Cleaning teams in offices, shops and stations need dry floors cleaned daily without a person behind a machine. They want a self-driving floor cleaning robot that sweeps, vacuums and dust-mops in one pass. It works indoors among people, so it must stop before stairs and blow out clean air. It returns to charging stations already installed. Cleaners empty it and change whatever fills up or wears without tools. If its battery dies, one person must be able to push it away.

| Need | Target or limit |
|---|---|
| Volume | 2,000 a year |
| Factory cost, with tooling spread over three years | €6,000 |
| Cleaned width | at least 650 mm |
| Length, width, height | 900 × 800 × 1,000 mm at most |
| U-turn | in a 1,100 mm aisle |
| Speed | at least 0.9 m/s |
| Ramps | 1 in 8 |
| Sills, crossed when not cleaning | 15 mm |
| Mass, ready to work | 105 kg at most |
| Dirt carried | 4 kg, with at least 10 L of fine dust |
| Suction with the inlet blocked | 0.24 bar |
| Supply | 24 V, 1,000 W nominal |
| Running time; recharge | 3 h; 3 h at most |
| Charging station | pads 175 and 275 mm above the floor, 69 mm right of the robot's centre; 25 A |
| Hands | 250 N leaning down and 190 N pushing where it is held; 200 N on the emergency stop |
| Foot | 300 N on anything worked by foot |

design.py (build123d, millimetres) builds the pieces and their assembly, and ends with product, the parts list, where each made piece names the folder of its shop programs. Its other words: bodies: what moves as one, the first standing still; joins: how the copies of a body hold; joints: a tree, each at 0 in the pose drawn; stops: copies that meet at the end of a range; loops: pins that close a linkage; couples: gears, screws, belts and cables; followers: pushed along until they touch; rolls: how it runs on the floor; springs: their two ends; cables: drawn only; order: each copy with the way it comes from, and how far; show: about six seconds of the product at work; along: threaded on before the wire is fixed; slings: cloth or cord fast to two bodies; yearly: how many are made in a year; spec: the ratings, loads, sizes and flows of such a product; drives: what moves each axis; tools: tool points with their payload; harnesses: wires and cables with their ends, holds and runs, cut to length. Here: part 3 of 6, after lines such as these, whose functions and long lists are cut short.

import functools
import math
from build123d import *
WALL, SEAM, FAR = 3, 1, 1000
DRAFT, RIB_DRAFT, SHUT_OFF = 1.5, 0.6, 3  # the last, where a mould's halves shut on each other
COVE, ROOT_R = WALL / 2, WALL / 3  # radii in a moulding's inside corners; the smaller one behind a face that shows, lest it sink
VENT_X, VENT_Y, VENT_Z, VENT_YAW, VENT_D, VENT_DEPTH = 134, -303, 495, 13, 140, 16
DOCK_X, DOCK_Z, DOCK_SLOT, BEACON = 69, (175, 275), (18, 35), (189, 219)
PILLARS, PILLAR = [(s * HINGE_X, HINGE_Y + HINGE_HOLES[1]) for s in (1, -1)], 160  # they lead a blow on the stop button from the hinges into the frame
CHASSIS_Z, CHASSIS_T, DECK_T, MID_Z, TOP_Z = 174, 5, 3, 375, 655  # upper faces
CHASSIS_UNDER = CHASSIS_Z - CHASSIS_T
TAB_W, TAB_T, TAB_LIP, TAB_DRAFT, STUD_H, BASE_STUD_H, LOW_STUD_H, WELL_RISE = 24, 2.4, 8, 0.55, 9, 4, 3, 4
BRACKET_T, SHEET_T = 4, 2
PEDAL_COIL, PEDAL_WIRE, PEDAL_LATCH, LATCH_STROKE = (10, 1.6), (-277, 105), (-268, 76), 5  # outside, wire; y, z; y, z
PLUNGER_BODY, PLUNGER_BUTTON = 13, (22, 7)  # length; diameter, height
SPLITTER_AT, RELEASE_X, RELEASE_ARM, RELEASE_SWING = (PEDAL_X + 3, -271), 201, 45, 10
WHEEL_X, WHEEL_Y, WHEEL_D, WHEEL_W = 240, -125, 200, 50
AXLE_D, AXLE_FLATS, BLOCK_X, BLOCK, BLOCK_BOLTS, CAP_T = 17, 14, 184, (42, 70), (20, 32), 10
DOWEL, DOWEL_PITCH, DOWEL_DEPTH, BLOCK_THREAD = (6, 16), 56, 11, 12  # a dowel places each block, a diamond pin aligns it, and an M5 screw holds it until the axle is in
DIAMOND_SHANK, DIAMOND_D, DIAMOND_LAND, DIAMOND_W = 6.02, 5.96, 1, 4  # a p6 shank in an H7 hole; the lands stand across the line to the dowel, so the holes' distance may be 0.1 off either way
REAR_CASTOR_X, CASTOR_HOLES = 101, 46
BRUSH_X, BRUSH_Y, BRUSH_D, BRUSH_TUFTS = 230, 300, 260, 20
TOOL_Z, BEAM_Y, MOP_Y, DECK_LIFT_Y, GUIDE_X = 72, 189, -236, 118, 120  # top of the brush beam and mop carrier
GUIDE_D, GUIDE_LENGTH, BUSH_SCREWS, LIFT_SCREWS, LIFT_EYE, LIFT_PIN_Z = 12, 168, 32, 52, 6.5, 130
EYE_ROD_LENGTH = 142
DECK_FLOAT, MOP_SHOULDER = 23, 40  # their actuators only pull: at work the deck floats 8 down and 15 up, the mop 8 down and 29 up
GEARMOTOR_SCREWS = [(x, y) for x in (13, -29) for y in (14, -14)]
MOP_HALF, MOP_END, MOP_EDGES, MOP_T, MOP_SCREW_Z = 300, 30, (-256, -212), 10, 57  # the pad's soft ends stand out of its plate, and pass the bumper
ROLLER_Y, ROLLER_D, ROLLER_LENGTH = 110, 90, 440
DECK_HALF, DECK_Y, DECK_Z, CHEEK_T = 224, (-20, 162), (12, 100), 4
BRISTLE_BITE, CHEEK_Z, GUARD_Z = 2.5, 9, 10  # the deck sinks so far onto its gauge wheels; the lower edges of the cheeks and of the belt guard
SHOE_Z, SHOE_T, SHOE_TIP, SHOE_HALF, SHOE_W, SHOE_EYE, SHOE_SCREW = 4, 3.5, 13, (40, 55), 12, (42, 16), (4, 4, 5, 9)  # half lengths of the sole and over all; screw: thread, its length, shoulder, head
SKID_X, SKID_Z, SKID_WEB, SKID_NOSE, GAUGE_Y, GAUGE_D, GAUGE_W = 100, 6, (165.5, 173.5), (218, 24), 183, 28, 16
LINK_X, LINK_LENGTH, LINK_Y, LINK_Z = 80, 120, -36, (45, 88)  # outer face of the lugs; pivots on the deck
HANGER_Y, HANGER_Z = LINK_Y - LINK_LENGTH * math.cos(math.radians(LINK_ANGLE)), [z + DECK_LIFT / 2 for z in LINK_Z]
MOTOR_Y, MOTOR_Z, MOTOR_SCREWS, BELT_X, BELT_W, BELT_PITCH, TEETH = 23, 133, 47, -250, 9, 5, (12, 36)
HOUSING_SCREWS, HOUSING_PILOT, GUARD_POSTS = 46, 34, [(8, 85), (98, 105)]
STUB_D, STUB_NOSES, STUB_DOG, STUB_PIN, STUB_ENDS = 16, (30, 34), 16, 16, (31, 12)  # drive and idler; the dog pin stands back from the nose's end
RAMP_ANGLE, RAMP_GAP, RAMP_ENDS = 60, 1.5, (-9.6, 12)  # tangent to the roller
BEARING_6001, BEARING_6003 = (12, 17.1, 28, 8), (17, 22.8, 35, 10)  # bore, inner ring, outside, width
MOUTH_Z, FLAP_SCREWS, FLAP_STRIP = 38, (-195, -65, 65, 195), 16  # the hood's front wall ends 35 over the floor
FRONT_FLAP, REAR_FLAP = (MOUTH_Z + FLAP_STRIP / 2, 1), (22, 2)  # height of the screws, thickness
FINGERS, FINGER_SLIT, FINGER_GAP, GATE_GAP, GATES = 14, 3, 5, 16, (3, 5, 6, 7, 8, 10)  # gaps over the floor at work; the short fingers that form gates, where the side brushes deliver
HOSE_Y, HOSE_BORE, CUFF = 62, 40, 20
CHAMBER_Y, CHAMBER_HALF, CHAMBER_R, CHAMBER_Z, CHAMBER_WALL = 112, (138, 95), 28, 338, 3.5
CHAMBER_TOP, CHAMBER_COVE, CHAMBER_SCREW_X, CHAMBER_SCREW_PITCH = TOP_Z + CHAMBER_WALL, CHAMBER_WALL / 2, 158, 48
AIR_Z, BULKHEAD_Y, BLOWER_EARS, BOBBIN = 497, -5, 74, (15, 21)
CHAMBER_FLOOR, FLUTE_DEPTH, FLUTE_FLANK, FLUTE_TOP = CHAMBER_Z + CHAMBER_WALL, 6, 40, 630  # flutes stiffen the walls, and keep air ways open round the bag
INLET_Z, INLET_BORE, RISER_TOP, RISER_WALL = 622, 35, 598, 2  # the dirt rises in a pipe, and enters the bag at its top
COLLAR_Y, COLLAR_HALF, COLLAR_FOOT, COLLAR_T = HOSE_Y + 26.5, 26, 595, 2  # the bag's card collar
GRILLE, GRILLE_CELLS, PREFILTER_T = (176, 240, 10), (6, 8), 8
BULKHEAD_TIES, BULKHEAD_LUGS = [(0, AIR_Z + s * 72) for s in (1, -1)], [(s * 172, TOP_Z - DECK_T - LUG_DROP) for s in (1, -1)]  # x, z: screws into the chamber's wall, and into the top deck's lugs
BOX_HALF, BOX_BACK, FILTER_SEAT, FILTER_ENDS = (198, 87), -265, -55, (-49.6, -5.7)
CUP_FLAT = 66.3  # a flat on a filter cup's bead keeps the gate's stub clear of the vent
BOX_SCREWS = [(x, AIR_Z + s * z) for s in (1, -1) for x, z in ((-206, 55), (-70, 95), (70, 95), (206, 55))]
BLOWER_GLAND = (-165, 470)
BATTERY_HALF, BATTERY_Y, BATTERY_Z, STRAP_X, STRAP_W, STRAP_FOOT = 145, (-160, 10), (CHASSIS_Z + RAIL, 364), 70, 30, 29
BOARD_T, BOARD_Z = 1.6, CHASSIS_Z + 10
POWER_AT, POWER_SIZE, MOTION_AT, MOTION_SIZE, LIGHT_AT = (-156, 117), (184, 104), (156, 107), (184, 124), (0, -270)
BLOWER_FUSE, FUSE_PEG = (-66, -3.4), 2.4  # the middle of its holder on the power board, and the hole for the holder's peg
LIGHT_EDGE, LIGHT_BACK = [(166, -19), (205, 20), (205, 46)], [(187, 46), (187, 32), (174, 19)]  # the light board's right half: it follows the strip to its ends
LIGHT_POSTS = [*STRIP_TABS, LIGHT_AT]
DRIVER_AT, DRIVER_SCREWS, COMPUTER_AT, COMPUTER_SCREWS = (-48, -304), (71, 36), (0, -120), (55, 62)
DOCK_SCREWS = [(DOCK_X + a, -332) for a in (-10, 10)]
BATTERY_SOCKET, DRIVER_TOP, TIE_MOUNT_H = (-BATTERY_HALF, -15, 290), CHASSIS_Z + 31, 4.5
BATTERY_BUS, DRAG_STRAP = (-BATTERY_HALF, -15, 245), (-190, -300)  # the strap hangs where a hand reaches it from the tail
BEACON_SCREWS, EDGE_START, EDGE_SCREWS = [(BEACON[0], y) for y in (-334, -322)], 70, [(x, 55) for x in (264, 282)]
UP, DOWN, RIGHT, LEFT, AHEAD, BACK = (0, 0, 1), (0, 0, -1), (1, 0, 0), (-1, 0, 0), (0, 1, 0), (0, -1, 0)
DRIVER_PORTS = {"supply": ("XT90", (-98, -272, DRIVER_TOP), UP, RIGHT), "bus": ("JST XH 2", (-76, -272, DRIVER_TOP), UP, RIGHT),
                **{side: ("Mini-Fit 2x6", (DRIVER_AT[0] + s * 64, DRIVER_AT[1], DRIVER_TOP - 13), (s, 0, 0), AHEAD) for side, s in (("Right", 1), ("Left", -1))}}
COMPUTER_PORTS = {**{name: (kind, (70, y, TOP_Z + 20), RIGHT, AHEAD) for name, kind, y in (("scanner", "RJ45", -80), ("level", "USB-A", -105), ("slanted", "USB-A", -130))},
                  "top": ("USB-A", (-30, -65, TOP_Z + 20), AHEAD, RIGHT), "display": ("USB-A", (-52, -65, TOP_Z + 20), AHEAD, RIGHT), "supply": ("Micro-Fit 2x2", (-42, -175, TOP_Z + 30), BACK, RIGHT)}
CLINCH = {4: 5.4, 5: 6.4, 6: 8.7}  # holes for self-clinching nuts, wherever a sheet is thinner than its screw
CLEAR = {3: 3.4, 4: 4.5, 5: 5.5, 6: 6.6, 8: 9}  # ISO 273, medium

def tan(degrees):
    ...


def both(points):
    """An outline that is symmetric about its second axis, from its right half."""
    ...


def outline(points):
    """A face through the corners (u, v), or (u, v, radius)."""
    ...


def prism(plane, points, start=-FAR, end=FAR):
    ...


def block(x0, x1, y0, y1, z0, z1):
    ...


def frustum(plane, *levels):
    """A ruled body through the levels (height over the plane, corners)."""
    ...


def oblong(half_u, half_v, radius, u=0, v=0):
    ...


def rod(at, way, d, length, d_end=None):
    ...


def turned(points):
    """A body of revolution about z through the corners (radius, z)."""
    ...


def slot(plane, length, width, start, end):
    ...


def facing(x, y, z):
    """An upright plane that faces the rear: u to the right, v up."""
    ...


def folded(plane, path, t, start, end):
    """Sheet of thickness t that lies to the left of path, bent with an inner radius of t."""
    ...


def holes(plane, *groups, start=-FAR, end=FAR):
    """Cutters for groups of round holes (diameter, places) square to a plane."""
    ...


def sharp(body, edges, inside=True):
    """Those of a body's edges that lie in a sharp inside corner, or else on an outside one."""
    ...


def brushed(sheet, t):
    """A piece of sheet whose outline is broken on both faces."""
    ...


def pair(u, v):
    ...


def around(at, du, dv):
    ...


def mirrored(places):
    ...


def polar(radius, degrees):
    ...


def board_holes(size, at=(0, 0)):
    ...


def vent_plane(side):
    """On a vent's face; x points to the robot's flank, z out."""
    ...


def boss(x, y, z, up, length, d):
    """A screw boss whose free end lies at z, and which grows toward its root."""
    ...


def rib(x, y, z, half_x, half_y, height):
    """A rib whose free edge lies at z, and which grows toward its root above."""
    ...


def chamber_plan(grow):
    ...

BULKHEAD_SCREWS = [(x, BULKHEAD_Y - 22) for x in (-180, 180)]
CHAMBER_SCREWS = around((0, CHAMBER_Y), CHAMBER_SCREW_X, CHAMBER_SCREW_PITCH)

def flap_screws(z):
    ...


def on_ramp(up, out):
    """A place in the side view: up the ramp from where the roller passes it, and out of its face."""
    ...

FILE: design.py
def make_link_hanger():
    pivots = [(HANGER_Y, z) for z in HANGER_Z]
    with BuildPart() as hanger:
        add(prism(Plane.YZ, [(HANGER_Y - 13, pivots[0][1] - 12, 8), (HANGER_Y + 13, pivots[0][1] - 12, 8), (HANGER_Y + 28, CHASSIS_UNDER), (HANGER_Y - 15, CHASSIS_UNDER)], -BRACKET_T / 2, BRACKET_T / 2))
        add(holes(Plane.YZ, (6, pivots)), mode=Mode.SUBTRACT)
    return hanger.part


def make_link():
    with BuildPart() as link:
        with BuildSketch():
            with Locations((LINK_LENGTH / 2, 0)):
                SlotCenterToCenter(LINK_LENGTH, 22)
        extrude(amount=BRACKET_T / 2, both=True)
        with Locations((0, 0), (LINK_LENGTH, 0)):
            Hole(5)
    return link.part


def make_lift_lug():
    with BuildPart() as lug:
        with BuildSketch(Plane.YZ):
            add(outline(both([(16, DECK_Z[1]), (13, LIFT_PIN_Z + 7.5, 6)])))
            with Locations((0, LIFT_PIN_Z)):
                SlotCenterToCenter(5, 6.3, mode=Mode.SUBTRACT)
        extrude(amount=BRACKET_T / 2, both=True)
    return lug.part


def make_front_flap():
    """Crumbs and grit pass under it, and stubs through its gates, untouched. Its fingers hang 30 free, and fold back at 0.02 N for litter up to 30 high; the air enters at about 6 m/s, and keeps the dust in."""
    (z, t), pitch = FRONT_FLAP, 2 * DECK_HALF / FINGERS
    corners = []
    for k in range(FINGERS):
        left, right = k * pitch - DECK_HALF + (k > 0) * FINGER_SLIT / 2, (k + 1) * pitch - DECK_HALF - (k < FINGERS - 1) * FINGER_SLIT / 2
        tip = BRISTLE_BITE + (GATE_GAP if k in GATES else FINGER_GAP)
        corners += [(left, MOUTH_Z, 1), (left, tip, 1), (right, tip, 1), (right, MOUTH_Z, 1)]
    with BuildPart() as flap:
        with BuildSketch():
            add(outline([*corners[1:-1], *both([(DECK_HALF, z + FLAP_STRIP / 2, 1)])]))
        extrude(amount=t)
        add(holes(Plane.XY, (CLEAR[4], flap_screws(z))), mode=Mode.SUBTRACT)
    return flap.part


def make_rear_flap():
    z, t = REAR_FLAP
    with BuildPart() as flap:
        with BuildSketch():
            add(outline(both([(DECK_HALF, BRISTLE_BITE + 0.5, 1), (DECK_HALF, z + FLAP_STRIP / 2, 1)])))
        extrude(amount=t)
        add(holes(Plane.XY, (CLEAR[4], flap_screws(z))), mode=Mode.SUBTRACT)
    return flap.part


def flap_strip_sheet():
    with BuildPart() as strip:
        add(prism(Plane.XY, oblong(DECK_HALF - 2, FLAP_STRIP / 2, 2), 0, SHEET_T))
        add(holes(Plane.XY, (CLEAR[4], flap_screws(0))), mode=Mode.SUBTRACT)
    return strip.part


def make_flap_strip():
    return brushed(flap_strip_sheet(), SHEET_T)


def make_deck_shoe():
    """A ski that lies under a cheek's edge, and is screwed to its outer face at z = 0; y is up. Both ends are alike, so it fits either side."""
    (flat, half), (u, v) = SHOE_HALF, SHOE_EYE

    def runner(g):
        return both([(flat, SHOE_Z + g, 20), (half - g, SHOE_TIP - 3 + g, 1), (half - g, SHOE_TIP - g, 1), (half - 2.5, SHOE_TIP - g, 2), (flat, SHOE_Z + SHOE_T - g, 15)])

    def ledge(g):
        return both([(flat - 4, SHOE_Z + 0.2 + g, 10), (u + 4 - g, CHEEK_Z - 1.5 + g), (u + 4 - g, CHEEK_Z - g)])

    def ear(g):
        return [(u - 14 + 2 * g, SHOE_Z + SHOE_T - 1), (u + 4 - g, CHEEK_Z - 1), (u + 5 - g, SHOE_TIP - 2), (u + 5 - g, v + 5.5 - g, 4), (u - 4 + g, v + 5.5 - g, 4)]
    with BuildPart() as shoe:
        for plan, width in ((runner, SHOE_W), (ledge, -CHEEK_T), (ear, WALL), (lambda g: mirrored(ear(g)), WALL)):
            add(frustum(Plane.XY, *[(z, plan(abs(z) * tan(RIB_DRAFT))) for z in (0, width)]))
        add(holes(Plane.XY, (SHOE_SCREW[2] + 0.3, pair(u, v))), mode=Mode.SUBTRACT)
    return shoe.part


HOUSING_D, HOUSING_FLANGE, HOUSING_BODY, HOUSING_LIP = 56, 4, 36, (23, -2)  # the lip: its bore, and its face over the cheek
HOUSING_SEAT = BEARING_6001[2] - 0.02  # N7
HOUSING_GROOVE, HOUSING_TOP = (29.4, 1.3), 9.5  # DIN 472 groove for a 28 bore: diameter, width


def make_bearing_housing():
    """Its flange lies on a cheek at z = 0; the lip behind the bearing keeps hair out, and a circlip in front of it takes the roller's end thrust."""
    (bore, lip), (groove, width), top = HOUSING_LIP, HOUSING_GROOVE, HOUSING_TOP
    with BuildPart() as housing:
        with BuildSketch(Plane.XZ):
            add(outline([(bore / 2, -CHEEK_T), (HOUSING_PILOT / 2 - 0.5, -CHEEK_T), (HOUSING_PILOT / 2, 0.5 - CHEEK_T), (HOUSING_PILOT / 2, 0), (HOUSING_D / 2, 0), (HOUSING_D / 2, HOUSING_FLANGE), (HOUSING_BODY / 2, HOUSING_FLANGE, 0.4),
                         (HOUSING_BODY / 2, top), (HOUSING_SEAT / 2 + 0.5, top), (HOUSING_SEAT / 2, top - 0.5), (HOUSING_SEAT / 2, lip), (bore / 2, lip)]))
        revolve(axis=Axis.Z)
        with Locations((0, 0, lip + BEARING_6001[3] + width / 2)):
            Cylinder(groove / 2, width, mode=Mode.SUBTRACT)
        with GridLocations(HOUSING_SCREWS, 0, 2, 1):
            Hole(CLEAR[4] / 2)
    return housing.part


def stub(nose, journal, *pins):
    """Its shoulder lies on the bearing at z = 0; the nose goes into the roller. The groove is for a DIN 6799 clip 9."""
    d, _, _, width = BEARING_6001
    with BuildPart() as shaft:
        with BuildSketch(Plane.XZ):
            add(outline([(0, -nose), (STUB_D / 2 - 1, -nose), (STUB_D / 2, 1 - nose), (STUB_D / 2, 0), (d / 2, 0), (d / 2, width), (4.5, width), (4.5, width + 1.15), (d / 2, width + 1.15),
                         (d / 2, journal - 0.5), (d / 2 - 0.5, journal), (0, journal)]))
        revolve(axis=Axis.Z)
        for z in pins:
            add(holes(Plane.YZ, (4, [(0, z)])), mode=Mode.SUBTRACT)
    return shaft.part


def make_drive_stub():
    return stub(STUB_NOSES[0], STUB_ENDS[0], STUB_DOG - STUB_NOSES[0], STUB_PIN)


def make_idler_stub():
    return stub(STUB_NOSES[1], STUB_ENDS[1])


GUARD_X, GUARD_RIM = BELT_X - 10, -DECK_HALF - CHEEK_T - 0.3


def guard_body(under, past=0):
    front, top = ROLLER_Y + 40, MOTOR_Z + 31
    rim = outline([(front, GUARD_Z, 36), (front, 72, 20), (108, 116, 10), (MOTOR_Y + 31, MOTOR_Z, 6), (MOTOR_Y + 31, top, 6), (MOTOR_Y - 32, top, 6), (MOTOR_Y - 32, 78, 10), (95, GUARD_Z, 20)]).outer_wire()
    with BuildPart() as body:
        add(Solid.make_loft([Plane.YZ.offset(x) * rim.offset_2d(-0.1 - under - (GUARD_RIM - x) * tan(1)) for x in (GUARD_RIM + past, GUARD_X - SHEET_T + under)], ruled=True))
        fillet(body.faces().sort_by(Axis.X)[0].edges(), 1.5 * SHEET_T - under)
    return body.part


def make_belt_guard():
    """Shuts the belt in against the drive cheek."""
    with BuildPart() as guard:
        add(guard_body(0))
        add([guard_body(SHEET_T, 1), *holes(Plane.YZ, (CLEAR[4], GUARD_POSTS))], mode=Mode.SUBTRACT)
    return guard.part


# ---- Air path
def chamber_lean(z):
    return (CHAMBER_TOP - z) * tan(1)


GRILLE_PLANE = Plane((0, CHAMBER_Y - CHAMBER_HALF[1] + chamber_lean(AIR_Z), AIR_Z), RIGHT, (0, 1, tan(1)))
FLUTES = [  # the wall, how far along it, and the top; on the rear wall they frame and carry the filter grille
    *[(AHEAD, x, FLUTE_TOP) for x in (-66, -22, 22, 66)], *[(way, y, FLUTE_TOP) for way in (RIGHT, LEFT) for y in (-50, 0, 50)],
    *[(BACK, s * x, top) for s in (1, -1) for x, top in ((GRILLE[0] / 2 + 10.5, FLUTE_TOP), (55, AIR_Z - GRILLE[1] / 2 - CHAMBER_WALL))]]


def flute(way, along, top, under):
    wall, half, deep = CHAMBER_HALF[way[0] == 0] + CHAMBER_WALL, 3 + under * tan(45 - FLUTE_FLANK / 2), FLUTE_DEPTH + 2
    section = both([(half, 0, CHAMBER_COVE + under), (half + deep * tan(FLUTE_FLANK), deep, 0)])
    return frustum(Plane((0, CHAMBER_Y, 0), way, UP), *[(z, [(wall - chamber_lean(z) - FLUTE_DEPTH - under + u, along + v, r) for v, u, r in section]) for z in (CHAMBER_Z - 1, top + under)])


def chamber_body(under, past=0):
    with BuildPart() as body:
        add(frustum(Plane.XY, *[(z, chamber_plan(CHAMBER_WALL - under - chamber_lean(z))) for z in (CHAMBER_Z + under, CHAMBER_TOP + past)]))
        fillet(body.faces().sort_by(Axis.Z)[0].edges(), 8 - under)
        add([flute(*place, under) for place in FLUTES], mode=Mode.SUBTRACT)
        if under == CHAMBER_WALL:
            fillet(sharp(body.part, body.edges().filter_by(lambda e: e.bounding_box().min.Z < CHAMBER_Z + 10), inside=False), CHAMBER_COVE)
    return body.part


CHAMBER_RIBS = [(x, s) for x in (-85, -44, 44, 85) for s in (1, -1)] + [(0, 1)]
OUTLET_D, OUTLET_Y = 60, 5


def make_bag_chamber():
    def rib(x, y, way):
        return frustum(Plane((x, y, 0), way, (0, 0, 1)), *[(z, [(-back, -t), (out, -t), (out, t), (-back, t)]) for z, back, out, t in ((MID_Z + 110, 1.4, 4, 0.6), (TOP_Z + 1, -1.5, 12, 2.1))])
    pipe = HOSE_BORE / 2
    with BuildPart() as chamber:
        add(chamber_body(0))
        add(frustum(Plane.XY, *[(z, oblong(CHAMBER_SCREW_X + 8 + g, CHAMBER_HALF[1] + 18 + g, 44, v=CHAMBER_Y)) for z, g in ((TOP_Z, 0), (CHAMBER_TOP, 0.1))]))
        fillet(sharp(chamber.part, chamber.edges(Select.LAST)), CHAMBER_COVE)
        add([rib(x, CHAMBER_Y + s * CHAMBER_HALF[1], (0, s, 0)) for x, s in CHAMBER_RIBS] + [rib(s * CHAMBER_HALF[0], CHAMBER_Y + y, (s, 0, 0)) for y in (-25, 25) for s in (1, -1)])
        fillet(sharp(chamber.part, chamber.edges(Select.LAST)), CHAMBER_COVE / 2)
        add(rod((0, OUTLET_Y, AIR_Z), (0, 1, 0), OUTLET_D + 6, 20, OUTLET_D + 7))
        fillet(sharp(chamber.part, chamber.edges(Select.LAST)), CHAMBER_COVE)
        add([rod((x, y, CHAMBER_TOP), (0, 0, 1), 14, LID_Z - CHAMBER_TOP, 13.8) for x, y in pair(CHAMBER_SCREW_X, CHAMBER_Y)])  # the lid's ears seat on these
        add([rod((x, BULKHEAD_Y + DECK_T, z), AHEAD, 9, 21, 9.5) for x, z in BULKHEAD_TIES])  # screwed to the bulkhead, so that the vacuum can't draw the outlet off its gasket
        add([chamber_body(CHAMBER_WALL, 1), *[rod((x, BULKHEAD_Y + DECK_T, z), AHEAD, 3.7, 16 + chamber_lean(z), 3.3) for x, z in BULKHEAD_TIES]], mode=Mode.SUBTRACT)
        with Locations((0, HOSE_Y, CHAMBER_Z)):  # the hose goes on below, the riser above
            add(turned([(0, -CUFF - 2), (pipe - 0.15, -CUFF - 2), (pipe + 0.15, 2), (pipe - 0.05, 2), (pipe - 0.4, 40), (0, 40)]))
            add(turned([(0, -CUFF - 3), (pipe - 2.1, -CUFF - 3), (pipe - 2.4, 2), (pipe - 1.95, 41), (0, 41)]), mode=Mode.SUBTRACT)
        add(rod((0, OUTLET_Y, AIR_Z), (0, 1, 0), OUTLET_D, 20, OUTLET_D - 1), mode=Mode.SUBTRACT)
        add(holes(Plane.XY, (CLEAR[5], CHAMBER_SCREWS), (8, pair(CHAMBER_SCREW_X, CHAMBER_Y))), mode=Mode.SUBTRACT)
    return chamber.part


def make_riser():
    return ring(HOSE_BORE + 2 * RISER_WALL, HOSE_BORE, RISER_TOP - CHAMBER_FLOOR)


INLET = Vector(0, HOSE_Y, INLET_Z)


def elbow_bores():
    """From below with a domed end, and from ahead."""
    r = INLET_BORE / 2 - 0.6
    return turned([(0, -50), (r + 0.7, -50), (r - 0.2, r, r - 0.5), (0, r)]).translate(INLET), rod(INLET, AHEAD, INLET_BORE, 80, INLET_BORE + 1.6)


def collar_slot():
    """Open at the top, and ahead for the bag's neck; it narrows downward, and wedges the collar onto the elbow's mouth."""
    def plan(height):
        g, lip = height * tan(TAB_DRAFT), COLLAR_HALF - 5.5 + height * tan(SHUT_OFF)
        front = COLLAR_Y + COLLAR_T + 0.1 + g
        return both([(COLLAR_HALF + 0.3 + g, COLLAR_Y - g), (COLLAR_HALF + 0.3 + g, front), (lip, front), (lip, front + 8)])
    return frustum(Plane.XY, *[(COLLAR_FOOT + height, plan(height)) for height in (0, 60)])


def make_inlet_elbow():
    with BuildPart() as elbow:
        add([rod(INLET, DOWN, HOSE_BORE + 0.6, 42, HOSE_BORE - 0.6), rod(INLET, AHEAD, HOSE_BORE, COLLAR_Y - HOSE_Y - 1)])
        with Locations(INLET):
            Sphere(HOSE_BORE / 2 + 0.6)
        add(frustum(Plane.XY, *[(z, oblong(COLLAR_HALF + 3 - g, 3.8 - g, 0, v=COLLAR_Y + COLLAR_T / 2)) for z in (COLLAR_FOOT - 2.5, INLET_Z, INLET_Z + 24) for g in [abs(z - INLET_Z) * tan(RIB_DRAFT)]]))
        fillet(sharp(elbow.part, elbow.edges(Select.LAST)), RISER_WALL / 2)
        add(rib(0, HOSE_Y + HOSE_BORE / 2 + 2, RISER_TOP, 1, 3, 5))  # stops on the riser
        add([*elbow_bores(), collar_slot()], mode=Mode.SUBTRACT)
    return elbow.part


def grille_body(under, past=0):
    return frustum(Plane.XY, *[(z, oblong(GRILLE[0] / 2 - g, GRILLE[1] / 2 - g, 8 - g)) for z in (-past, GRILLE[2] - under) for g in [under + z * tan(1)]])


def make_filter_grille():
    """Holds the prefilter off the wall, so that all of it passes air to the outlet; it lifts out behind the riser."""
    across, up = ((size - 6) / count for size, count in zip(GRILLE, GRILLE_CELLS))
    with BuildPart() as grille:
        add(grille_body(0))
        add(grille_body(2.2, 1), mode=Mode.SUBTRACT)
        with BuildSketch():
            with GridLocations(across, up, *GRILLE_CELLS):
                RectangleRounded(across - 4, up - 4, 3)
        extrude(amount=GRILLE[2], mode=Mode.SUBTRACT)
        with GridLocations(2 * across, 2 * up, 2, 4):
            add(boss(0, 0, 0, 1, GRILLE[2] - 1, 3))
    return grille.part


LID_Z, CAPTIVE_GROOVE = CHAMBER_TOP + 2, 7.5


def make_chamber_lid():
    def rib(half_u, half_v, u, v, height):
        return frustum(Plane.XY, *[(LID_Z + z, oblong(half_u + g, half_v + g, 0, u, CHAMBER_Y + v)) for z, g in ((1, 0), (height, -height * tan(RIB_DRAFT)))])
    with BuildPart() as lid:
        add(frustum(Plane.XY, (LID_Z, chamber_plan(10)), (LID_Z + 18, chamber_plan(9.6))))
        add(frustum(Plane.XY, (LID_Z + CHAMBER_WALL, chamber_plan(7)), (LID_Z + 19, chamber_plan(7.4))), mode=Mode.SUBTRACT)
        add([rib(1.1, CHAMBER_HALF[1] + 8.5, u, 0, 17) for u in (-90, -45, 0, 45, 90)] + [rib(CHAMBER_HALF[0] + 8.5, 1.1, 0, v, 16) for v in (-32, 32)])
        with BuildSketch(Plane.XY.offset(LID_Z)):
            with Locations((0, CHAMBER_Y)):
                RectangleRounded(2 * CHAMBER_SCREW_X + 16, 36, 8)
        extrude(amount=WALL)
        add(holes(Plane.XY, (CLEAR[5], pair(CHAMBER_SCREW_X, CHAMBER_Y))), mode=Mode.SUBTRACT)
    return lid.part


def make_lid_gasket():
    with BuildPart() as gasket:
        with BuildSketch():
            add(outline(chamber_plan(10)))
            add(outline(chamber_plan(1)), mode=Mode.SUBTRACT)
        extrude(amount=3)
    return gasket.part


def ring(outside, bore, thickness):
    with BuildPart() as part:
        Cylinder(outside / 2, thickness, align=(Align.CENTER, Align.CENTER, Align.MIN))
        Hole(bore / 2)
    return part.part


def make_inlet_gasket():
    return ring(80, 56, 10)


def make_filter_gasket():
    return ring(122, 109, 4)


def make_felt_ring():
    return ring(24, 10, 8)


def make_prefilter():
    with BuildPart() as pad:
        with BuildSketch():
            RectangleRounded(*GRILLE[:2], 8)
        extrude(amount=PREFILTER_T)
    return pad.part


def blower_ears():
    return [(x, AIR_Z + z) for x, z in (polar(BLOWER_EARS, 120 * k) for k in range(3))]


def make_bulkhead():
    """Screwed to both decks, which keeps the silencer level and its vents in the rear panel's openings."""
    half, top, (x, z) = BOX_HALF[0] + 17, AIR_Z + BOX_HALF[1] + 17, BULKHEAD_LUGS[0]
    with BuildPart() as wall:
        add(folded(Plane.YZ, [(BULKHEAD_Y - 33, MID_Z), (BULKHEAD_Y + DECK_T, MID_Z), (BULKHEAD_Y + DECK_T, TOP_Z)], DECK_T, -half, half))
        add(prism(Plane.XZ, both([(half, 0), (half, top, 3), (x + 22, top, 3), (x + 13, z + 11, 6), (x - 13, z + 11, 6), (x - 22, top, 3)])), mode=Mode.INTERSECT)
        add(holes(Plane.XZ, (56, [(0, AIR_Z)]), (CLINCH[5], blower_ears()), (CLINCH[4], BOX_SCREWS), (20.3, [BLOWER_GLAND]), (CLEAR[5], BULKHEAD_TIES), (7.5, BULKHEAD_LUGS)) + holes(Plane.XY, (CLEAR[5], BULKHEAD_SCREWS)), mode=Mode.SUBTRACT)
    return wall.part


BOX_PLANE = facing(0, BULKHEAD_Y - 2, AIR_Z)


def box_plan(grow):
    return oblong(BOX_HALF[0] + grow, BOX_HALF[1] + grow, 24 + grow)

def box_body(under, past=0):
    depth = BOX_PLANE.origin.Y - BOX_BACK - under
    with BuildPart() as body:
        add(frustum(BOX_PLANE, *[(d, box_plan(-under - d * tan(DRAFT))) for d in (-past, depth)]))
        for side in (1, -1):
            split(bisect_by=vent_plane(side).offset(FILTER_SEAT - under), keep=Keep.BOTTOM)
        fillet(body.edges().filter_by(Axis.Z).group_by(Axis.Y)[0], 40 - under)
        fillet(sharp(body.part, body.edges().filter_by_position(Axis.Y, -FAR, BOX_BACK / 2), inside=False), COVE + WALL - under)
    return body.part


def make_exhaust_box():
    """The silencer round the blower, which shares its air between the two filters."""
    with BuildPart() as box:
        add([box_body(0), prism(BOX_PLANE, box_plan(15), 0, WALL)])
        fillet(sharp(box.part, box.edges()), COVE)
        add([rod((x, BULKHEAD_Y, z), BACK, 7.5, 2, 7.7) for x, z in BOX_SCREWS])  # these seat on the bulkhead when the gasket is squeezed by a third
        add(box_body(WALL, 1), mode=Mode.SUBTRACT)
        add(holes(Plane.XZ, (108, pair(vent_plane(1).offset(FILTER_SEAT).origin.X, VENT_Z)), (CLEAR[4], BOX_SCREWS)), mode=Mode.SUBTRACT)
    return box.part


def make_box_gasket():
    with BuildPart() as gasket:
        with BuildSketch():
            add(outline(box_plan(15)))
            add(outline(box_plan(-WALL)), mode=Mode.SUBTRACT)
        extrude(amount=3)
        add(holes(Plane.XY, (8, [(x, z - AIR_Z) for x, z in BOX_SCREWS])), mode=Mode.SUBTRACT)
    return gasket.part


def make_box_lining():
    with BuildPart() as lining:
        with BuildSketch():
            RectangleRounded(330, 110, 10)
        extrude(amount=10)
    return lining.part


def make_filter_cup():
    """On a vent's axis, z = 0 at the vent's face; the vent snaps over its rim, or is turned on and off over the ramps of the three gaps. A lip centres it in the box."""
    with BuildPart() as cup:
        with BuildSketch(Plane.XZ):
            add(outline([(51.8, FILTER_SEAT - 2.5), (53.6, FILTER_SEAT - 2.5), (53.8, FILTER_SEAT), (64.4, FILTER_SEAT, 2), (65.2, -12), (67.2, -12), (67.3, -9.5), (66.2, -8), (62.7, -8), (61.9, FILTER_SEAT + 2.5, 0.6), (51.9, FILTER_SEAT + 2.5)]))
        revolve(axis=Axis.Z)
        split(bisect_by=Plane.YZ.offset(CUP_FLAT), keep=Keep.BOTTOM)
        gap = turned([(65.2, -12), (68, -12), (68, -8), (65.2, -8)]) & prism(Plane.YZ, both([(31, -13.2), (7, -10.8), (7, 0)]), 0, FAR)
        with PolarLocations(0, 3, 90):
            add(gap, mode=Mode.SUBTRACT)
        with PolarLocations(0, 8, 10):  # ribs that centre the filter
            add(frustum(Plane.XY, *[(FILTER_SEAT + z, [(r, -half), (63, -half), (63, half), (r, half)]) for z, r, half in ((2, 61.2, 1), (9, 61.3, 0.9), (13, 62, 0.8))]))
    return cup.part


# ---- Circuit boards
def bare_board(corners, d, places):
    with BuildPart() as board:
        with BuildSketch():
            add(outline(corners))
            with Locations(*places):
                Circle(d / 2, mode=Mode.SUBTRACT)
        extrude(amount=BOARD_T)
    return board.part


LIGHT_HOLES = [(x - LIGHT_AT[0], y - LIGHT_AT[1]) for x, y, *_ in LIGHT_POSTS]
POWER_OUTLINE, MOTION_OUTLINE = (oblong(length / 2, width / 2, 0) for length, width in (POWER_SIZE, MOTION_SIZE))
LIGHT_OUTLINE = both(LIGHT_EDGE + LIGHT_BACK)


def make_power_board():
    with BuildPart() as board:
        add(bare_board(POWER_OUTLINE, 3.2, board_holes(POWER_SIZE)))
        with Locations(BLOWER_FUSE):
            Hole(FUSE_PEG / 2)
    return board.part


def make_motion_board():
    return bare_board(MOTION_OUTLINE, 3.2, board_holes(MOTION_SIZE))


def make_light_board():
    return bare_board(LIGHT_OUTLINE, 5.3, LIGHT_HOLES)


# ---- Standard parts
def screw(d, length, head, key):
    """head: its outline (radius, z) from the bearing face up."""
    top = head[-1][1]
    with BuildPart() as part:
        add(turned([(0, -length), (0.38 * d, -length), (d / 2, 0.12 * d - length), (d / 2, 0), *head, (0, top)]))
        with BuildSketch(Plane.XY.offset(top)):
            RegularPolygon(key / 2, 6, major_radius=False)
        extrude(amount=-min(0.55 * top, 0.6 * d), mode=Mode.SUBTRACT)
    return part.part


@functools.cache
def cap_screw(d, length):
    radius, key = {3: (2.75, 2.5), 4: (3.5, 3), 5: (4.25, 4), 6: (5, 5), 8: (6.5, 6)}[d]
    return screw(d, length, [(radius, 0), (radius, 0.9 * d), (0.9 * radius, d)], key)


@functools.cache
def button_screw(d, length):
    radius, key = {3: (2.85, 2), 4: (3.8, 2.5), 5: (4.75, 3), 6: (5.25, 4)}[d]
    return screw(d, length, [(radius, 0), (radius, 0.08 * d), (0.9 * radius, 0.22 * d), (0.46 * radius, 0.55 * d)], key)


def make_tapping_screw():
    return turned([(0, -13), (0.4, -13), (2.1, -9.6), (2.1, 0), (4, 0), (4, 2), (2.6, 3.5), (0, 3.5)])


@functools.cache
def shoulder_screw(shoulder):
    return screw(6, 11, [(4, 0), (4, shoulder), (6.5, shoulder), (6.5, shoulder + 5), (6, shoulder + 5.5)], 4)


@functools.cache
def low_shoulder_screw(d, length, shoulder_d, head_d, shoulder):
    return screw(d, length, [(shoulder_d / 2, 0), (shoulder_d / 2, shoulder), (head_d / 2, shoulder), (head_d / 2, shoulder + 1.2), (0.35 * head_d, shoulder + d / 2)], {4: 2.5, 5: 3}[d])


def thumb_screw(d, length):
    top = 2 * d + 1.5
    return turned([(0, -length), (d / 2, -length), (d / 2, 0), (d, 0), (d, 1.5 * d), (2 * d, 1.5 * d), (2 * d, top, 0.5), (0, top)])


def make_captive_screw():
    """Its knurl stands clear over the lid's rim; a clip in its groove keeps it in the lid, and leaves it room to unscrew."""
    low, high = -CAPTIVE_GROOVE - 0.7, -CAPTIVE_GROOVE
    return turned([(0, -15), (2.5, -15), (2.5, low), (1.6, low), (1.6, high), (2.5, high), (2.5, 0), (6, 0), (6, 24), (9.5, 24), (9.5, 36, 1), (0, 36)])


def make_sensor_nut():
    """Round, with slots in its face for a tubular key, as the sensors of a pair stand close."""
    return ring(23, 18, 5) - block(-12, 12, -1.25, 1.25, 3.5, 5)


def nut(d, flats, height):
    with BuildPart() as part:
        with BuildSketch():
            RegularPolygon(flats / 2, 6, major_radius=False)
            Circle(d / 2, mode=Mode.SUBTRACT)
        extrude(amount=height)
    return part.part


def lock_nut(d):
    flats, height, top = {6: (10, 5.2, 7), 8: (13, 6.8, 9.2)}[d]
    return nut(d, flats, height) + turned([(d / 2, height), (0.47 * flats, height), (0.4 * flats, top), (d / 2, top)])


@functools.cache
def clinch_nut(d):
    radius, height = {4: (3.95, 2), 5: (4.35, 2), 6: (5.5, 4)}[d]
    return turned([(d / 2, -0.9), (CLINCH[d] / 2, -0.9), (CLINCH[d] / 2, 0), (radius, 0), (radius, height), (d / 2, height)])


def make_weld_nut():
    return prism(Plane.XY, [polar(8.1, 60 * k) for k in range(6)], 0, 6.5) + rod((0, 0, 0), DOWN, 10.4, 1) - holes(Plane.XY, (8, [(0, 0)]))


def keyhole_stud(seat, play=0):
    neck = seat + TAB_T + max(play, 0.3)
    return turned([(0, -5), (2.5, -5), (2.5, neck), (4, neck), (4.75, neck + 0.6), (4.75, neck + 2, 0.5), (0, neck + 2)]) + nut(5, 10, seat - play)


def make_snap_stud():
    neck = WELL_RISE + WALL + 2
    return turned([(0, -5), (2.5, -5), (2.5, neck), (3.2, neck + 0.7), (3.2, neck + 2), (2, neck + 4), (0, neck + 4)]) + nut(5, 10, WELL_RISE - 2)


def make_pillar():
    return nut(5, 10, PILLAR) + rod((0, 0, -5), (0, 0, 1), 5, PILLAR + 5)


def make_gland():
    return turned([(6, -8), (10, -8), (10, 8), (11.8, 8), (11.8, 22, 4), (6, 22)]) + nut(20, 24, 4)


def make_hose_clamp():
    radius = HOSE_BORE / 2 + 1.8
    return ring(2 * radius + 1.4, 2 * radius, 9) + block(-9, 9, -radius - 9, -radius - 0.3, 0, 9) + rod((9, -radius - 5, 4.5), RIGHT, 7, 7)


def make_spacer():
    return nut(4, 7, -GUARD_X - DECK_HALF - CHEEK_T) + rod((0, 0, -6), (0, 0, 1), 4, 26)


@functools.cache
def pin(d, length):
    with BuildPart() as part:
        Cylinder(d / 2, length)
        chamfer(part.edges().filter_by(GeomType.CIRCLE), 0.4)
    return part.part


def make_diamond_pin():
    """Its shank is pressed in under z = 0; the lands of its head face along x."""
    d, r, top = DIAMOND_SHANK, DIAMOND_D / 2, DOWEL[1] - DOWEL_DEPTH
    with BuildPart() as part:
        add(turned([(0, 0), (r, 0), (r, top - 1), (r - 0.5, top), (0, top)]))
        add(prism(Plane.XY, both([(0, -DIAMOND_W / 2), (r, -DIAMOND_LAND / 2), (d, 0), (r, DIAMOND_LAND / 2), (0, DIAMOND_W / 2)])), mode=Mode.INTERSECT)
        add(turned([(0, -DOWEL_DEPTH), (d / 2 - 0.5, -DOWEL_DEPTH), (d / 2, 0.5 - DOWEL_DEPTH), (d / 2, 0), (0, 0)]))
    return part.part


def clip(groove, outside, t):
    return ring(outside, groove, t) - block(0, outside, -0.42 * groove, 0.42 * groove, 0, t)


def make_housing_circlip():
    """Its lugs point outward, so it passes over the stub's clip; they are left off"""
    return ring(HOUSING_GROOVE[0], 23.4, 1.2) - block(0, HOUSING_GROOVE[0], -2.5, 2.5, 0, 1.2)


def make_bush():
    return turned([(4.03, 0.1), (7.5, 0.1), (7.5, 1), (5.03, 1), (5.03, 5.9), (4.03, 5.9)])


def bearing_rings(bore, between, outside, width):
    return ring(between, bore, width), turned([(between / 2 + 0.05, 0), (outside / 2, 0, 0.4), (outside / 2, width, 0.4), (between / 2 + 0.05, width)])


def grommet(hole, bore, panel):
    lip = 0.575 * hole
    return turned([(bore / 2, -2 - panel, 1), (lip, -2 - panel, 1), (lip, -panel), (hole / 2, -panel), (hole / 2, 0), (lip, 0), (lip, 2, 1), (bore / 2, 2, 1)])


def make_cover_grommet():
    """Pushed down the well, cone first."""
    return turned([(2.5, -2 - WALL), (4.6, -2 - WALL), (5.6, -0.4 - WALL), (5.6, -WALL), (5, -WALL), (5, 0), (6.2, 0), (6.2, 2, 1), (2.5, 2, 1)])


def make_tie_mount():
    return prism(Plane.XY, oblong(9.5, 9.5, 2), 0, 1.5) + block(-4, 4, -3, 3, 0, TIE_MOUNT_H) - block(-2.2, 2.2, -4, 4, 1.5, 3.2)


def make_bobbin():
    d, length = BOBBIN
    return turned([(0, -5), (2.5, -5), (2.5, 0), (d / 2, 0), (d / 2, length), (2.5, length), (2.5, length - 8), (0, length - 8)])


def make_guide_bush():
    with BuildPart() as bush:
        add([slot(Plane.XY, 42, 27, 0, 6), rod((0, 0, 0), (0, 0, 1), 21, 57)])
        add(holes(Plane.XY, (GUIDE_D + 0.08, [(0, 0)]), (CLEAR[4], pair(BUSH_SCREWS / 2, 0))), mode=Mode.SUBTRACT)
    return bush.part


# ---- Bought units. The hub motor lies along z, outward from the middle of its tyre
HUB_SHAFT_END = BLOCK_X - BLOCK[0] / 2 - 2 - WHEEL_X


def make_hub_stator():
    with BuildPart() as stator:
        add(turned([(0, HUB_SHAFT_END), (AXLE_D / 2, HUB_SHAFT_END), (AXLE_D / 2, -17), (11, -17), (11, 2), (48, 2), (48, -12), (68, -12), (68, 14), (48, 14), (48, 6), (11, 6), (11, 12), (AXLE_D / 2, 12), (AXLE_D / 2, 22), (0, 22)]))
        with PolarLocations(62, 24):
            Box(14, 4, 40, mode=Mode.SUBTRACT)
        add([block(-10, 10, s * AXLE_FLATS / 2, s * 10, HUB_SHAFT_END, HUB_SHAFT_END + BLOCK[0] + 2) for s in (1, -1)], mode=Mode.SUBTRACT)
    return stator.part


def make_hub_rotor():
    return turned([(0, 26), (24, 26, 2), (30, 22), (76, 22), (78, 25), (82, 25), (82, -25), (78, -25), (76, -22), (30, -22), (23, -31, 2), (9.5, -31), (9.5, -27.5), (16, -27.5), (16, -27), (17.5, -27), (17.5, -17), (22, -17), (24, -18.5),
                   (74, -18.5), (74, -12), (69, -12), (69, 14), (74, 14), (74, 18.5), (26, 18.5), (22, 12), (17.5, 12), (17.5, 22), (15, 22), (15, 23), (0, 23)])


def make_hub_brake():
    return turned([(11, -14), (44, -14), (44, 2), (11, 2)])


def make_release_lever():
    """On the hub's axis; it lifts the brake's armature by a ball ramp, and springs back. The wire hooks on either end of its pin."""
    with BuildPart() as lever:
        add([rod((0, 0, -1.5), UP, 28, 3), prism(Plane.XY, [(0, -10), (RELEASE_ARM + 5, -5, 4), (RELEASE_ARM + 5, 5, 4), (0, 10)], -1.5, 1.5), rod((RELEASE_ARM, 0, -7), UP, 5, 14)])
        Hole(AXLE_D / 2 + 0.04)
    return lever.part


def cable_fitting(d, length, bore):
    """An adjuster or splitter, screwed into the chassis."""
    return turned([(2, -7), (4, -7), (4, 0), (d / 2, 0), (d / 2, length, 0.5), (bore / 2, length), (bore / 2, 5), (2, 4)]) + nut(8, 12, 4)


def make_plunger():
    return turned([(2.03, -BRACKET_T), (4, -BRACKET_T), (4, PLUNGER_BODY), (2.03, PLUNGER_BODY)]) + nut(8, 10, 5)


def make_plunger_pin():
    """At rest: its spring keeps it drawn back into the lever, clear of the hanger."""
    (d, height), foot = PLUNGER_BUTTON, PLUNGER_BODY + LATCH_STROKE
    return turned([(0, -BRACKET_T), (1.6, -BRACKET_T), (2, 0.4 - BRACKET_T), (2, foot), (d / 2, foot), (d / 2, foot + height, 3), (0, foot + height)])


def make_gauge_wheel():
    return turned([(4.04, 0.2), (GAUGE_D / 2, 0.2, 2), (GAUGE_D / 2, GAUGE_W - 0.2, 2), (4.04, GAUGE_W - 0.2)])


def make_drag_strap():
    x, y = DRAG_STRAP
    return folded(Plane.YZ, [(y + 7, CHASSIS_UNDER), (y - 12, CHASSIS_UNDER), (y - 12, 24), (y - 42, 1.7)], 2, x - 10, x + 10) - holes(Plane.XY, (CLEAR[4], [DRAG_STRAP]))


def make_hub_encoder():
    return turned([(13, 6), (38, 6), (38, 10.5), (13, 10.5)])


def make_tyre():
    return turned([(82, -WHEEL_W / 2), (WHEEL_D / 2, -WHEEL_W / 2, 9), (WHEEL_D / 2, WHEEL_W / 2, 9), (82, WHEEL_W / 2)])


def make_castor_plate():
    with BuildPart() as plate:
        with BuildSketch():
            RectangleRounded(60, 60, 6)
        extrude(amount=-3)
        add(turned([(0, -3), (21, -3), (21, -7.9), (6, -7.9), (6, -14.1), (11, -14.1), (11, -16), (0, -16)]))
        with GridLocations(CASTOR_HOLES, CASTOR_HOLES, 2, 2):
            Hole(CLEAR[6] / 2)
    return plate.part


def castor_fork(d, width, trail, height, **_):
    """On the swivel's axis, z = 0 on the floor; the wheel trails toward +x."""
    half = width / 2 + 1.1
    with BuildPart() as fork:
        add(rod((0, 0, height - 14), (0, 0, 1), 44, 6))
        for s in (1, -1):
            add(prism(Plane.XZ, [(-14, height - 12), (trail - 9, d / 2 - 8, 7), (trail + 10, d / 2 - 8, 8), (14, height - 12)], *sorted((s * half, s * (half + 2.5)))))
            add(rod((trail, s * (half + 2.5), d / 2), (0, s, 0), 12, 3))
        add(rod((trail, -half, d / 2), (0, 1, 0), 8, 2 * half))
        add(rod((0, 0, height - 14), (0, 0, 1), 12.1, 7), mode=Mode.SUBTRACT)
    return fork.part


def castor_wheel(d, width, **_):
    half = width / 2
    face = [(4.04, half + 1), (11, half + 1), (13, half - 2), (d / 4, half - 2), (d / 4 + 0.5, half - 0.5), (d / 4 + 2.5, half - 0.5), (d / 4 + 3, half - 2), (d / 2 - 7, half - 1)]  # a ring stands between hub and rim
    return (turned([*[(r, -z) for r, z in face], *face[::-1]]),
            turned([(d / 2 - 7, -half), (d / 2, -half, 4), (d / 2, half, 4), (d / 2 - 7, half)]))


def make_lift_case():
    with BuildPart() as case:
        add([slot(Plane.XY, 66, 36, 0, 5), turned([(0, -CHASSIS_T), (12, -CHASSIS_T), (12, 0), (17.5, 0), (17.5, 155, 3), (0, 155)])])
        add([rod((0, 0, -8), (0, 0, 1), 16.1, 132), *holes(Plane.XY, (CLEAR[5], pair(LIFT_SCREWS / 2, 0)))], mode=Mode.SUBTRACT)
    return case.part


def make_lift_rod():
    return rod((0, 0, 0), UP, 16, 150) - rod((0, 0, 0), UP, 6, 15)


def make_eye_rod():
    return rod((0, 0, 0), UP, 16, EYE_ROD_LENGTH) - slot(Plane((0, 0, LIFT_EYE + DECK_FLOAT / 2), AHEAD, RIGHT), 6.1, DECK_FLOAT + 6, -9, 9)


def make_lift_pin():
    return turned([(0, -15.5), (5, -15.5), (5, -13.5), (3, -13.5), (3, 13.5), (2.5, 13.5), (2.5, 14.25), (3, 14.25), (3, 16), (2.5, 16.5), (0, 16.5)])


def make_gearmotor():
    with BuildPart() as motor:
        add([prism(Plane.XY, oblong(29, 20, 5, u=-9), 0, 36), rod((-37, 0, 19), (-1, 0, 0), 31, 58)])
        add(holes(Plane.XY, (10.06, [(0, 0)]), start=0, end=20.1) + holes(Plane.XY, (4, GEARMOTOR_SCREWS), start=0, end=9), mode=Mode.SUBTRACT)
    return motor.part


def make_gearmotor_shaft():
    return rod((0, 0, -30), (0, 0, 1), 10, 50) - block(4, 6, -6, 6, -31, -12) - rod((0, 0, -30), (0, 0, 1), 5, 12)


def make_side_brush():
    """z = 0 on the floor."""
    root, tip = Vector(38, 0, 48), Vector(BRUSH_D / 2 - 1.5, 0, 3)
    with BuildPart() as brush:
        add(turned([(0, TOOL_Z - 34), (44, TOOL_Z - 34), (46, 52, 3), (20, TOOL_Z - 12), (0, TOOL_Z - 12)]))
        with PolarLocations(0, BRUSH_TUFTS):
            add(rod(root, tip - root, 4.5, (tip - root).length, 6.5))
        add([rod((0, 0, TOOL_Z - 30), (0, 0, 1), 10.1, 30) - block(4.05, 6, -6, 6, 0, FAR), rod((0, 0, 0), (0, 0, 1), CLEAR[5], 60)], mode=Mode.SUBTRACT)
    return brush.part


def make_mop_pad():
    with BuildPart() as pad:
        add(prism(Plane.XY, oblong(MOP_HALF + MOP_END, (MOP_EDGES[1] - MOP_EDGES[0]) / 2, 8, v=sum(MOP_EDGES) / 2), 0, MOP_T))
        fillet(pad.faces().sort_by(Axis.Z)[0].edges(), 3)
    return pad.part


def make_roller_core():
    """Only the driven end has a slot for the dog, so it goes in one way; it floats 3 between the stubs."""
    half = ROLLER_LENGTH / 2
    with BuildPart() as core:
        Cylinder(22, ROLLER_LENGTH)
        add([*[rod((0, 0, s * half), (0, 0, -s), STUB_D + 0.1, 25.5) for s in (1, -1)], block(-15, 15, -2.05, 2.05, -half, 12 - half)], mode=Mode.SUBTRACT)
    return core.part


def make_roller_bristles():
    """Along z; the ends of the six rows lead, and plough the dirt toward the hose. The tufts of a row are drawn as one strip"""
    with BuildSketch() as star:
        Circle(23)
        with PolarLocations(35, 6):
            Rectangle(25, 1.5)
        Circle(ROLLER_D / 2 - 0.05, mode=Mode.INTERSECT)
    with BuildPart() as bristles:
        add(Solid.extrude_linear_with_rotation(star.face(), (0, 0, 0), (0, 0, ROLLER_LENGTH / 2), -60))
        Cylinder(22, 2 * ROLLER_LENGTH, mode=Mode.SUBTRACT)
        mirror(about=Plane.XY)
    return bristles.part


def make_ramp_lip():
    """Grips the ramp's lower edge, and carries it on to the floor."""
    edge, grip, jaw, back = RAMP_ENDS[0], RAMP_ENDS[0] + 7, 1.1, -SHEET_T
    foot = [(edge - 2, back - jaw), (grip, back - jaw), (grip, back + 0.1), (edge, back + 0.1), (edge, -0.1), (grip, -0.1), (grip, jaw), (edge, jaw)]
    return prism(Plane.YZ, [*[on_ramp(*p) for p in foot], (ROLLER_Y - 22, BRISTLE_BITE + 1), (ROLLER_Y - 23.5, BRISTLE_BITE + 0.3), on_ramp(edge - 4, 0)], 1 - DECK_HALF, DECK_HALF - 1)


def pulley_radius(teeth):
    return teeth * BELT_PITCH / math.tau - 0.57  # HTD 5M


def pulley(teeth, bore):
    radius = pulley_radius(teeth)
    with BuildPart() as part:
        Cylinder(radius, BELT_W + 1)
        with PolarLocations(radius - 0.5, teeth):
            Cylinder(1.55, BELT_W + 1, mode=Mode.SUBTRACT)
        Hole(bore / 2)
    return part.part


STUB_X, SET_SCREW_Z = DECK_HALF + CHEEK_T + HOUSING_LIP[1], -9.5


def make_roller_pulley():
    hub = ring(26, 12, 6.5).translate((0, 0, -11.5)) - rod((-14, 0, STUB_X + STUB_PIN + BELT_X), (1, 0, 0), 4, 28)
    return pulley(TEETH[1], 12) + hub


def make_motor_pulley():
    hub = ring(18, 8, 7).translate((0, 0, -13)) - rod((0, 0, SET_SCREW_Z), RIGHT, 4, 10)
    return pulley(TEETH[0], 8) + [ring(23, 8, 1).translate((0, 0, z)) for z in (-6, 5)] + hub


def make_set_screw():
    return turned([(0, -5), (1.55, -5), (2, -4.5), (2, 0), (0, 0)]) - prism(Plane.XY, [polar(1.15, 60 * k) for k in range(6)], -2, 0)


def make_belt():
    """Flat on the pulleys' tips; its teeth are left off"""
    def loop(grow):
        small, big = (pulley_radius(teeth) + grow for teeth in TEETH)
        a, b = Vector(MOTOR_Y, MOTOR_Z), Vector(ROLLER_Y, ROLLER_D / 2)
        way = math.degrees(math.atan2((a - b).Y, (a - b).X))
        wrap = math.degrees(math.acos((big - small) / (a - b).length))
        first, second = [a + polar(small, way + k * wrap) for k in (-1, 0, 1)], [b + polar(big, way + t) for t in (wrap, 180, -wrap)]
        return Wire([Edge.make_three_point_arc(*first), Edge.make_line(first[2], second[0]), Edge.make_three_point_arc(*second), Edge.make_line(second[2], first[0])])
    return Solid.extrude(Plane.YZ.offset(BELT_X - BELT_W / 2) * Face(loop(1.7), [loop(0.01)]), (BELT_W, 0, 0))


def make_roller_motor():
    with BuildPart() as motor:
        add([prism(Plane.XY, oblong(28.5, 28.5, 4), -74, 0), rod((0, 0, 0), (0, 0, 1), 38.1, 1.6)])
        add(holes(Plane.XY, (8.06, [(0, 0)]), start=-20.1) + holes(Plane.XY, (4, around((0, 0), MOTOR_SCREWS / 2, MOTOR_SCREWS / 2)), start=-10), mode=Mode.SUBTRACT)
    return motor.part


def make_roller_motor_shaft():
    return rod((0, 0, -20), (0, 0, 1), 8, 51) - block(3.5, 5, -5, 5, 10, 32)


HOSE_ENDS = DECK_Z[1] + 4 + CUFF, CHAMBER_Z - 2 - CUFF


def make_hose():
    length, bore = HOSE_ENDS[1] - HOSE_ENDS[0], HOSE_BORE / 2
    return turned([(bore - 1, 0), *[(bore + 2 + 2 * (k % 2), k * length / 48) for k in range(49)], (bore - 1, length)])


def make_hose_cuff():
    return ring(HOSE_BORE + 4, HOSE_BORE - 1, CUFF)


def bag_body(under):
    """It lies round the riser; in use it swells between the flutes."""
    def plan(z):
        g, back, notch = FLUTE_DEPTH + 0.5 + chamber_lean(z) + under, HOSE_Y - HOSE_BORE / 2 - 1 + under, COLLAR_HALF + 4 + under
        return both([(notch, COLLAR_Y + 6 + under, 2 + under), (notch, back, 10 - under), (CHAMBER_HALF[0] - g, back, 12 - under), (CHAMBER_HALF[0] - g, CHAMBER_Y + CHAMBER_HALF[1] - g, 16 - under)])
    return frustum(Plane.XY, *[(z, plan(z)) for z in (CHAMBER_FLOOR + under, TOP_Z + 2 - under)])


def make_bag():
    mouth = (0, COLLAR_Y - 0.3, INLET_Z)
    with BuildPart() as bag:
        add([bag_body(0), rod(mouth, AHEAD, INLET_BORE + 7, 7), block(-COLLAR_HALF, COLLAR_HALF, COLLAR_Y, COLLAR_Y + COLLAR_T, COLLAR_FOOT, CHAMBER_TOP)])
        add([bag_body(1), rod(mouth, AHEAD, INLET_BORE + 1, 9)], mode=Mode.SUBTRACT)
    return bag.part


def make_blower():
    """Along z, rearward from the bulkhead. Air comes in at the eye and leaves by the slots round the rim."""
    with BuildPart() as blower:
        add(turned([(22, 7), (62, 7, 4), (62, 50, 4), (44, 50), (44, 105, 4), (0, 105), (0, 70.1), (4.03, 70.1), (4.03, 46), (59, 46), (59, 10), (22, 10)]))
        with PolarLocations(0, 3):
            add(prism(Plane.XY, [(60, -9), (BLOWER_EARS + 8, -9, 6), (BLOWER_EARS + 8, 9, 6), (60, 9)], BOBBIN[1], BOBBIN[1] + 3))
            add(holes(Plane.XY, (CLEAR[5], [(BLOWER_EARS, 0)])), mode=Mode.SUBTRACT)
        with PolarLocations(0, 9):
            add(block(55, 65, -14, 14, 30, 43), mode=Mode.SUBTRACT)
    return blower.part


def make_impeller():
    with BuildPart() as impeller:
        add(turned([(0, 18), (8, 24), (52, 24), (52, 26), (4, 26), (4, 70), (0, 70)]))
        with PolarLocations(0, 9):
            add(prism(Plane.XY, [(20, 0), (44, 24), (43, 25), (19, 1)], 12, 25))
    return impeller.part


def make_filter():
    """A knife edge on its foot sinks 1 into the gasket, which takes about 20 N."""
    edge, rim = FILTER_ENDS
    foot = edge + 2.5
    return turned([(0, foot + 1), (54, foot + 1), (54, foot), (57, foot), (57.3, edge), (58.1, edge), (58.4, foot), (61, foot), (61, rim), (58, rim), (58, -12), (0, -12)])


def make_battery():
    with BuildPart() as battery:
        add(block(-BATTERY_HALF, BATTERY_HALF, *BATTERY_Y, *BATTERY_Z))
        fillet(battery.edges(), 4)
        add(socket_mouths([("XT90", BATTERY_SOCKET, LEFT, UP), ("JST XH 2", BATTERY_BUS, LEFT, UP)]), mode=Mode.SUBTRACT)
    return battery.part


def socket_mouths(ports):
    """The recesses of a unit's sockets (kind, mouth, way out, row), each round its contact carrier."""
    sizes = {"XT90": (21.5, 10.5, 10), "XT60": (16, 8.7, 8), "JST XH 2": (7.8, 6.2, 5), "Mini-Fit 2x6": (27, 10, 9), "Micro-Fit 2x2": (7.4, 7.4, 6), "RJ45": (14, 13.5, 13), "USB-A": (13, 5.5, 12)}
    return [Plane(mouth, row, out) * (block(-w / 2, w / 2, -h / 2, h / 2, -deep, 0) - block(-w / 3, w / 3, -0.9, 0.9, -deep, -0.5)) for kind, mouth, out, row in ports for w, h, deep in [sizes[kind]]]


def make_wheel_driver():
    return finned_case(64, 45, DRIVER_TOP - CHASSIS_Z, (76, 45), DRIVER_SCREWS).translate((*DRIVER_AT, CHASSIS_Z)) - socket_mouths(DRIVER_PORTS.values())


def make_computer():
    return finned_case(70, 55, 42, (70, 68), COMPUTER_SCREWS).translate((*COMPUTER_AT, TOP_Z)) - socket_mouths(COMPUTER_PORTS.values())


def finned_case(half_x, half_y, height, base, screws):
    with BuildPart() as case:
        add([prism(Plane.XY, oblong(*base, 3), 0, 3), prism(Plane.XY, oblong(half_x, half_y, 3), 0, height)])
        with Locations((0, 0, height)), GridLocations(0, 6, 1, 5):
            Box(2 * half_x - 20, 3, 6, mode=Mode.SUBTRACT)
        add(holes(Plane.XY, (CLEAR[4], around((0, 0), *screws))), mode=Mode.SUBTRACT)
    return case.part


def make_dock_block():
    with BuildPart() as dock:
        add([block(DOCK_X - 17, DOCK_X + 17, -360, -346, DOCK_Z[0] - 20, DOCK_Z[1] + 19), block(DOCK_X - 17, DOCK_X + 17, -350, -324, CHASSIS_Z, CHASSIS_Z + 5)])
        add(holes(Plane.XY, (CLEAR[5], DOCK_SCREWS)) + [block(DOCK_X - 6, DOCK_X + 6, -360, -358, z - 14, z + 14) for z in DOCK_Z], mode=Mode.SUBTRACT)
    return dock.part


def make_beacon():
    x, z = BEACON
    with BuildPart() as receiver:
        add([slot(facing(x, -355, z), 8, 20, 0, 6), block(x - 8, x + 8, -355, -343, CHASSIS_Z, z + 15), block(x - 8, x + 8, -345, -315, CHASSIS_Z, CHASSIS_Z + 3)])
        add(holes(Plane.XY, (CLEAR[4], BEACON_SCREWS)), mode=Mode.SUBTRACT)
    return receiver.part


def make_lidar():
    with BuildPart() as lidar:
        add([prism(Plane.XY, oblong(30, 30, 5), 0, 23), turned([(0, 23), (30, 23), (28, 62, 3), (0, 62)]), block(-22, 22, -56, -20, 0, 40)])
        add(holes(Plane.XY, (5, pair(20, 15)), start=0, end=9), mode=Mode.SUBTRACT)
    return lidar.part


def make_camera():
    with BuildPart() as camera:
        add(prism(Plane.XY, oblong(45, 12.5, 2), -25, 0))
        add(holes(Plane.YZ, (3, pair(7, -12.5)), start=-45, end=-38) + holes(Plane.XY, (9, [(x, 0) for x in (-25, -8, 10, 25)]), start=-1, end=0), mode=Mode.SUBTRACT)
    return camera.part
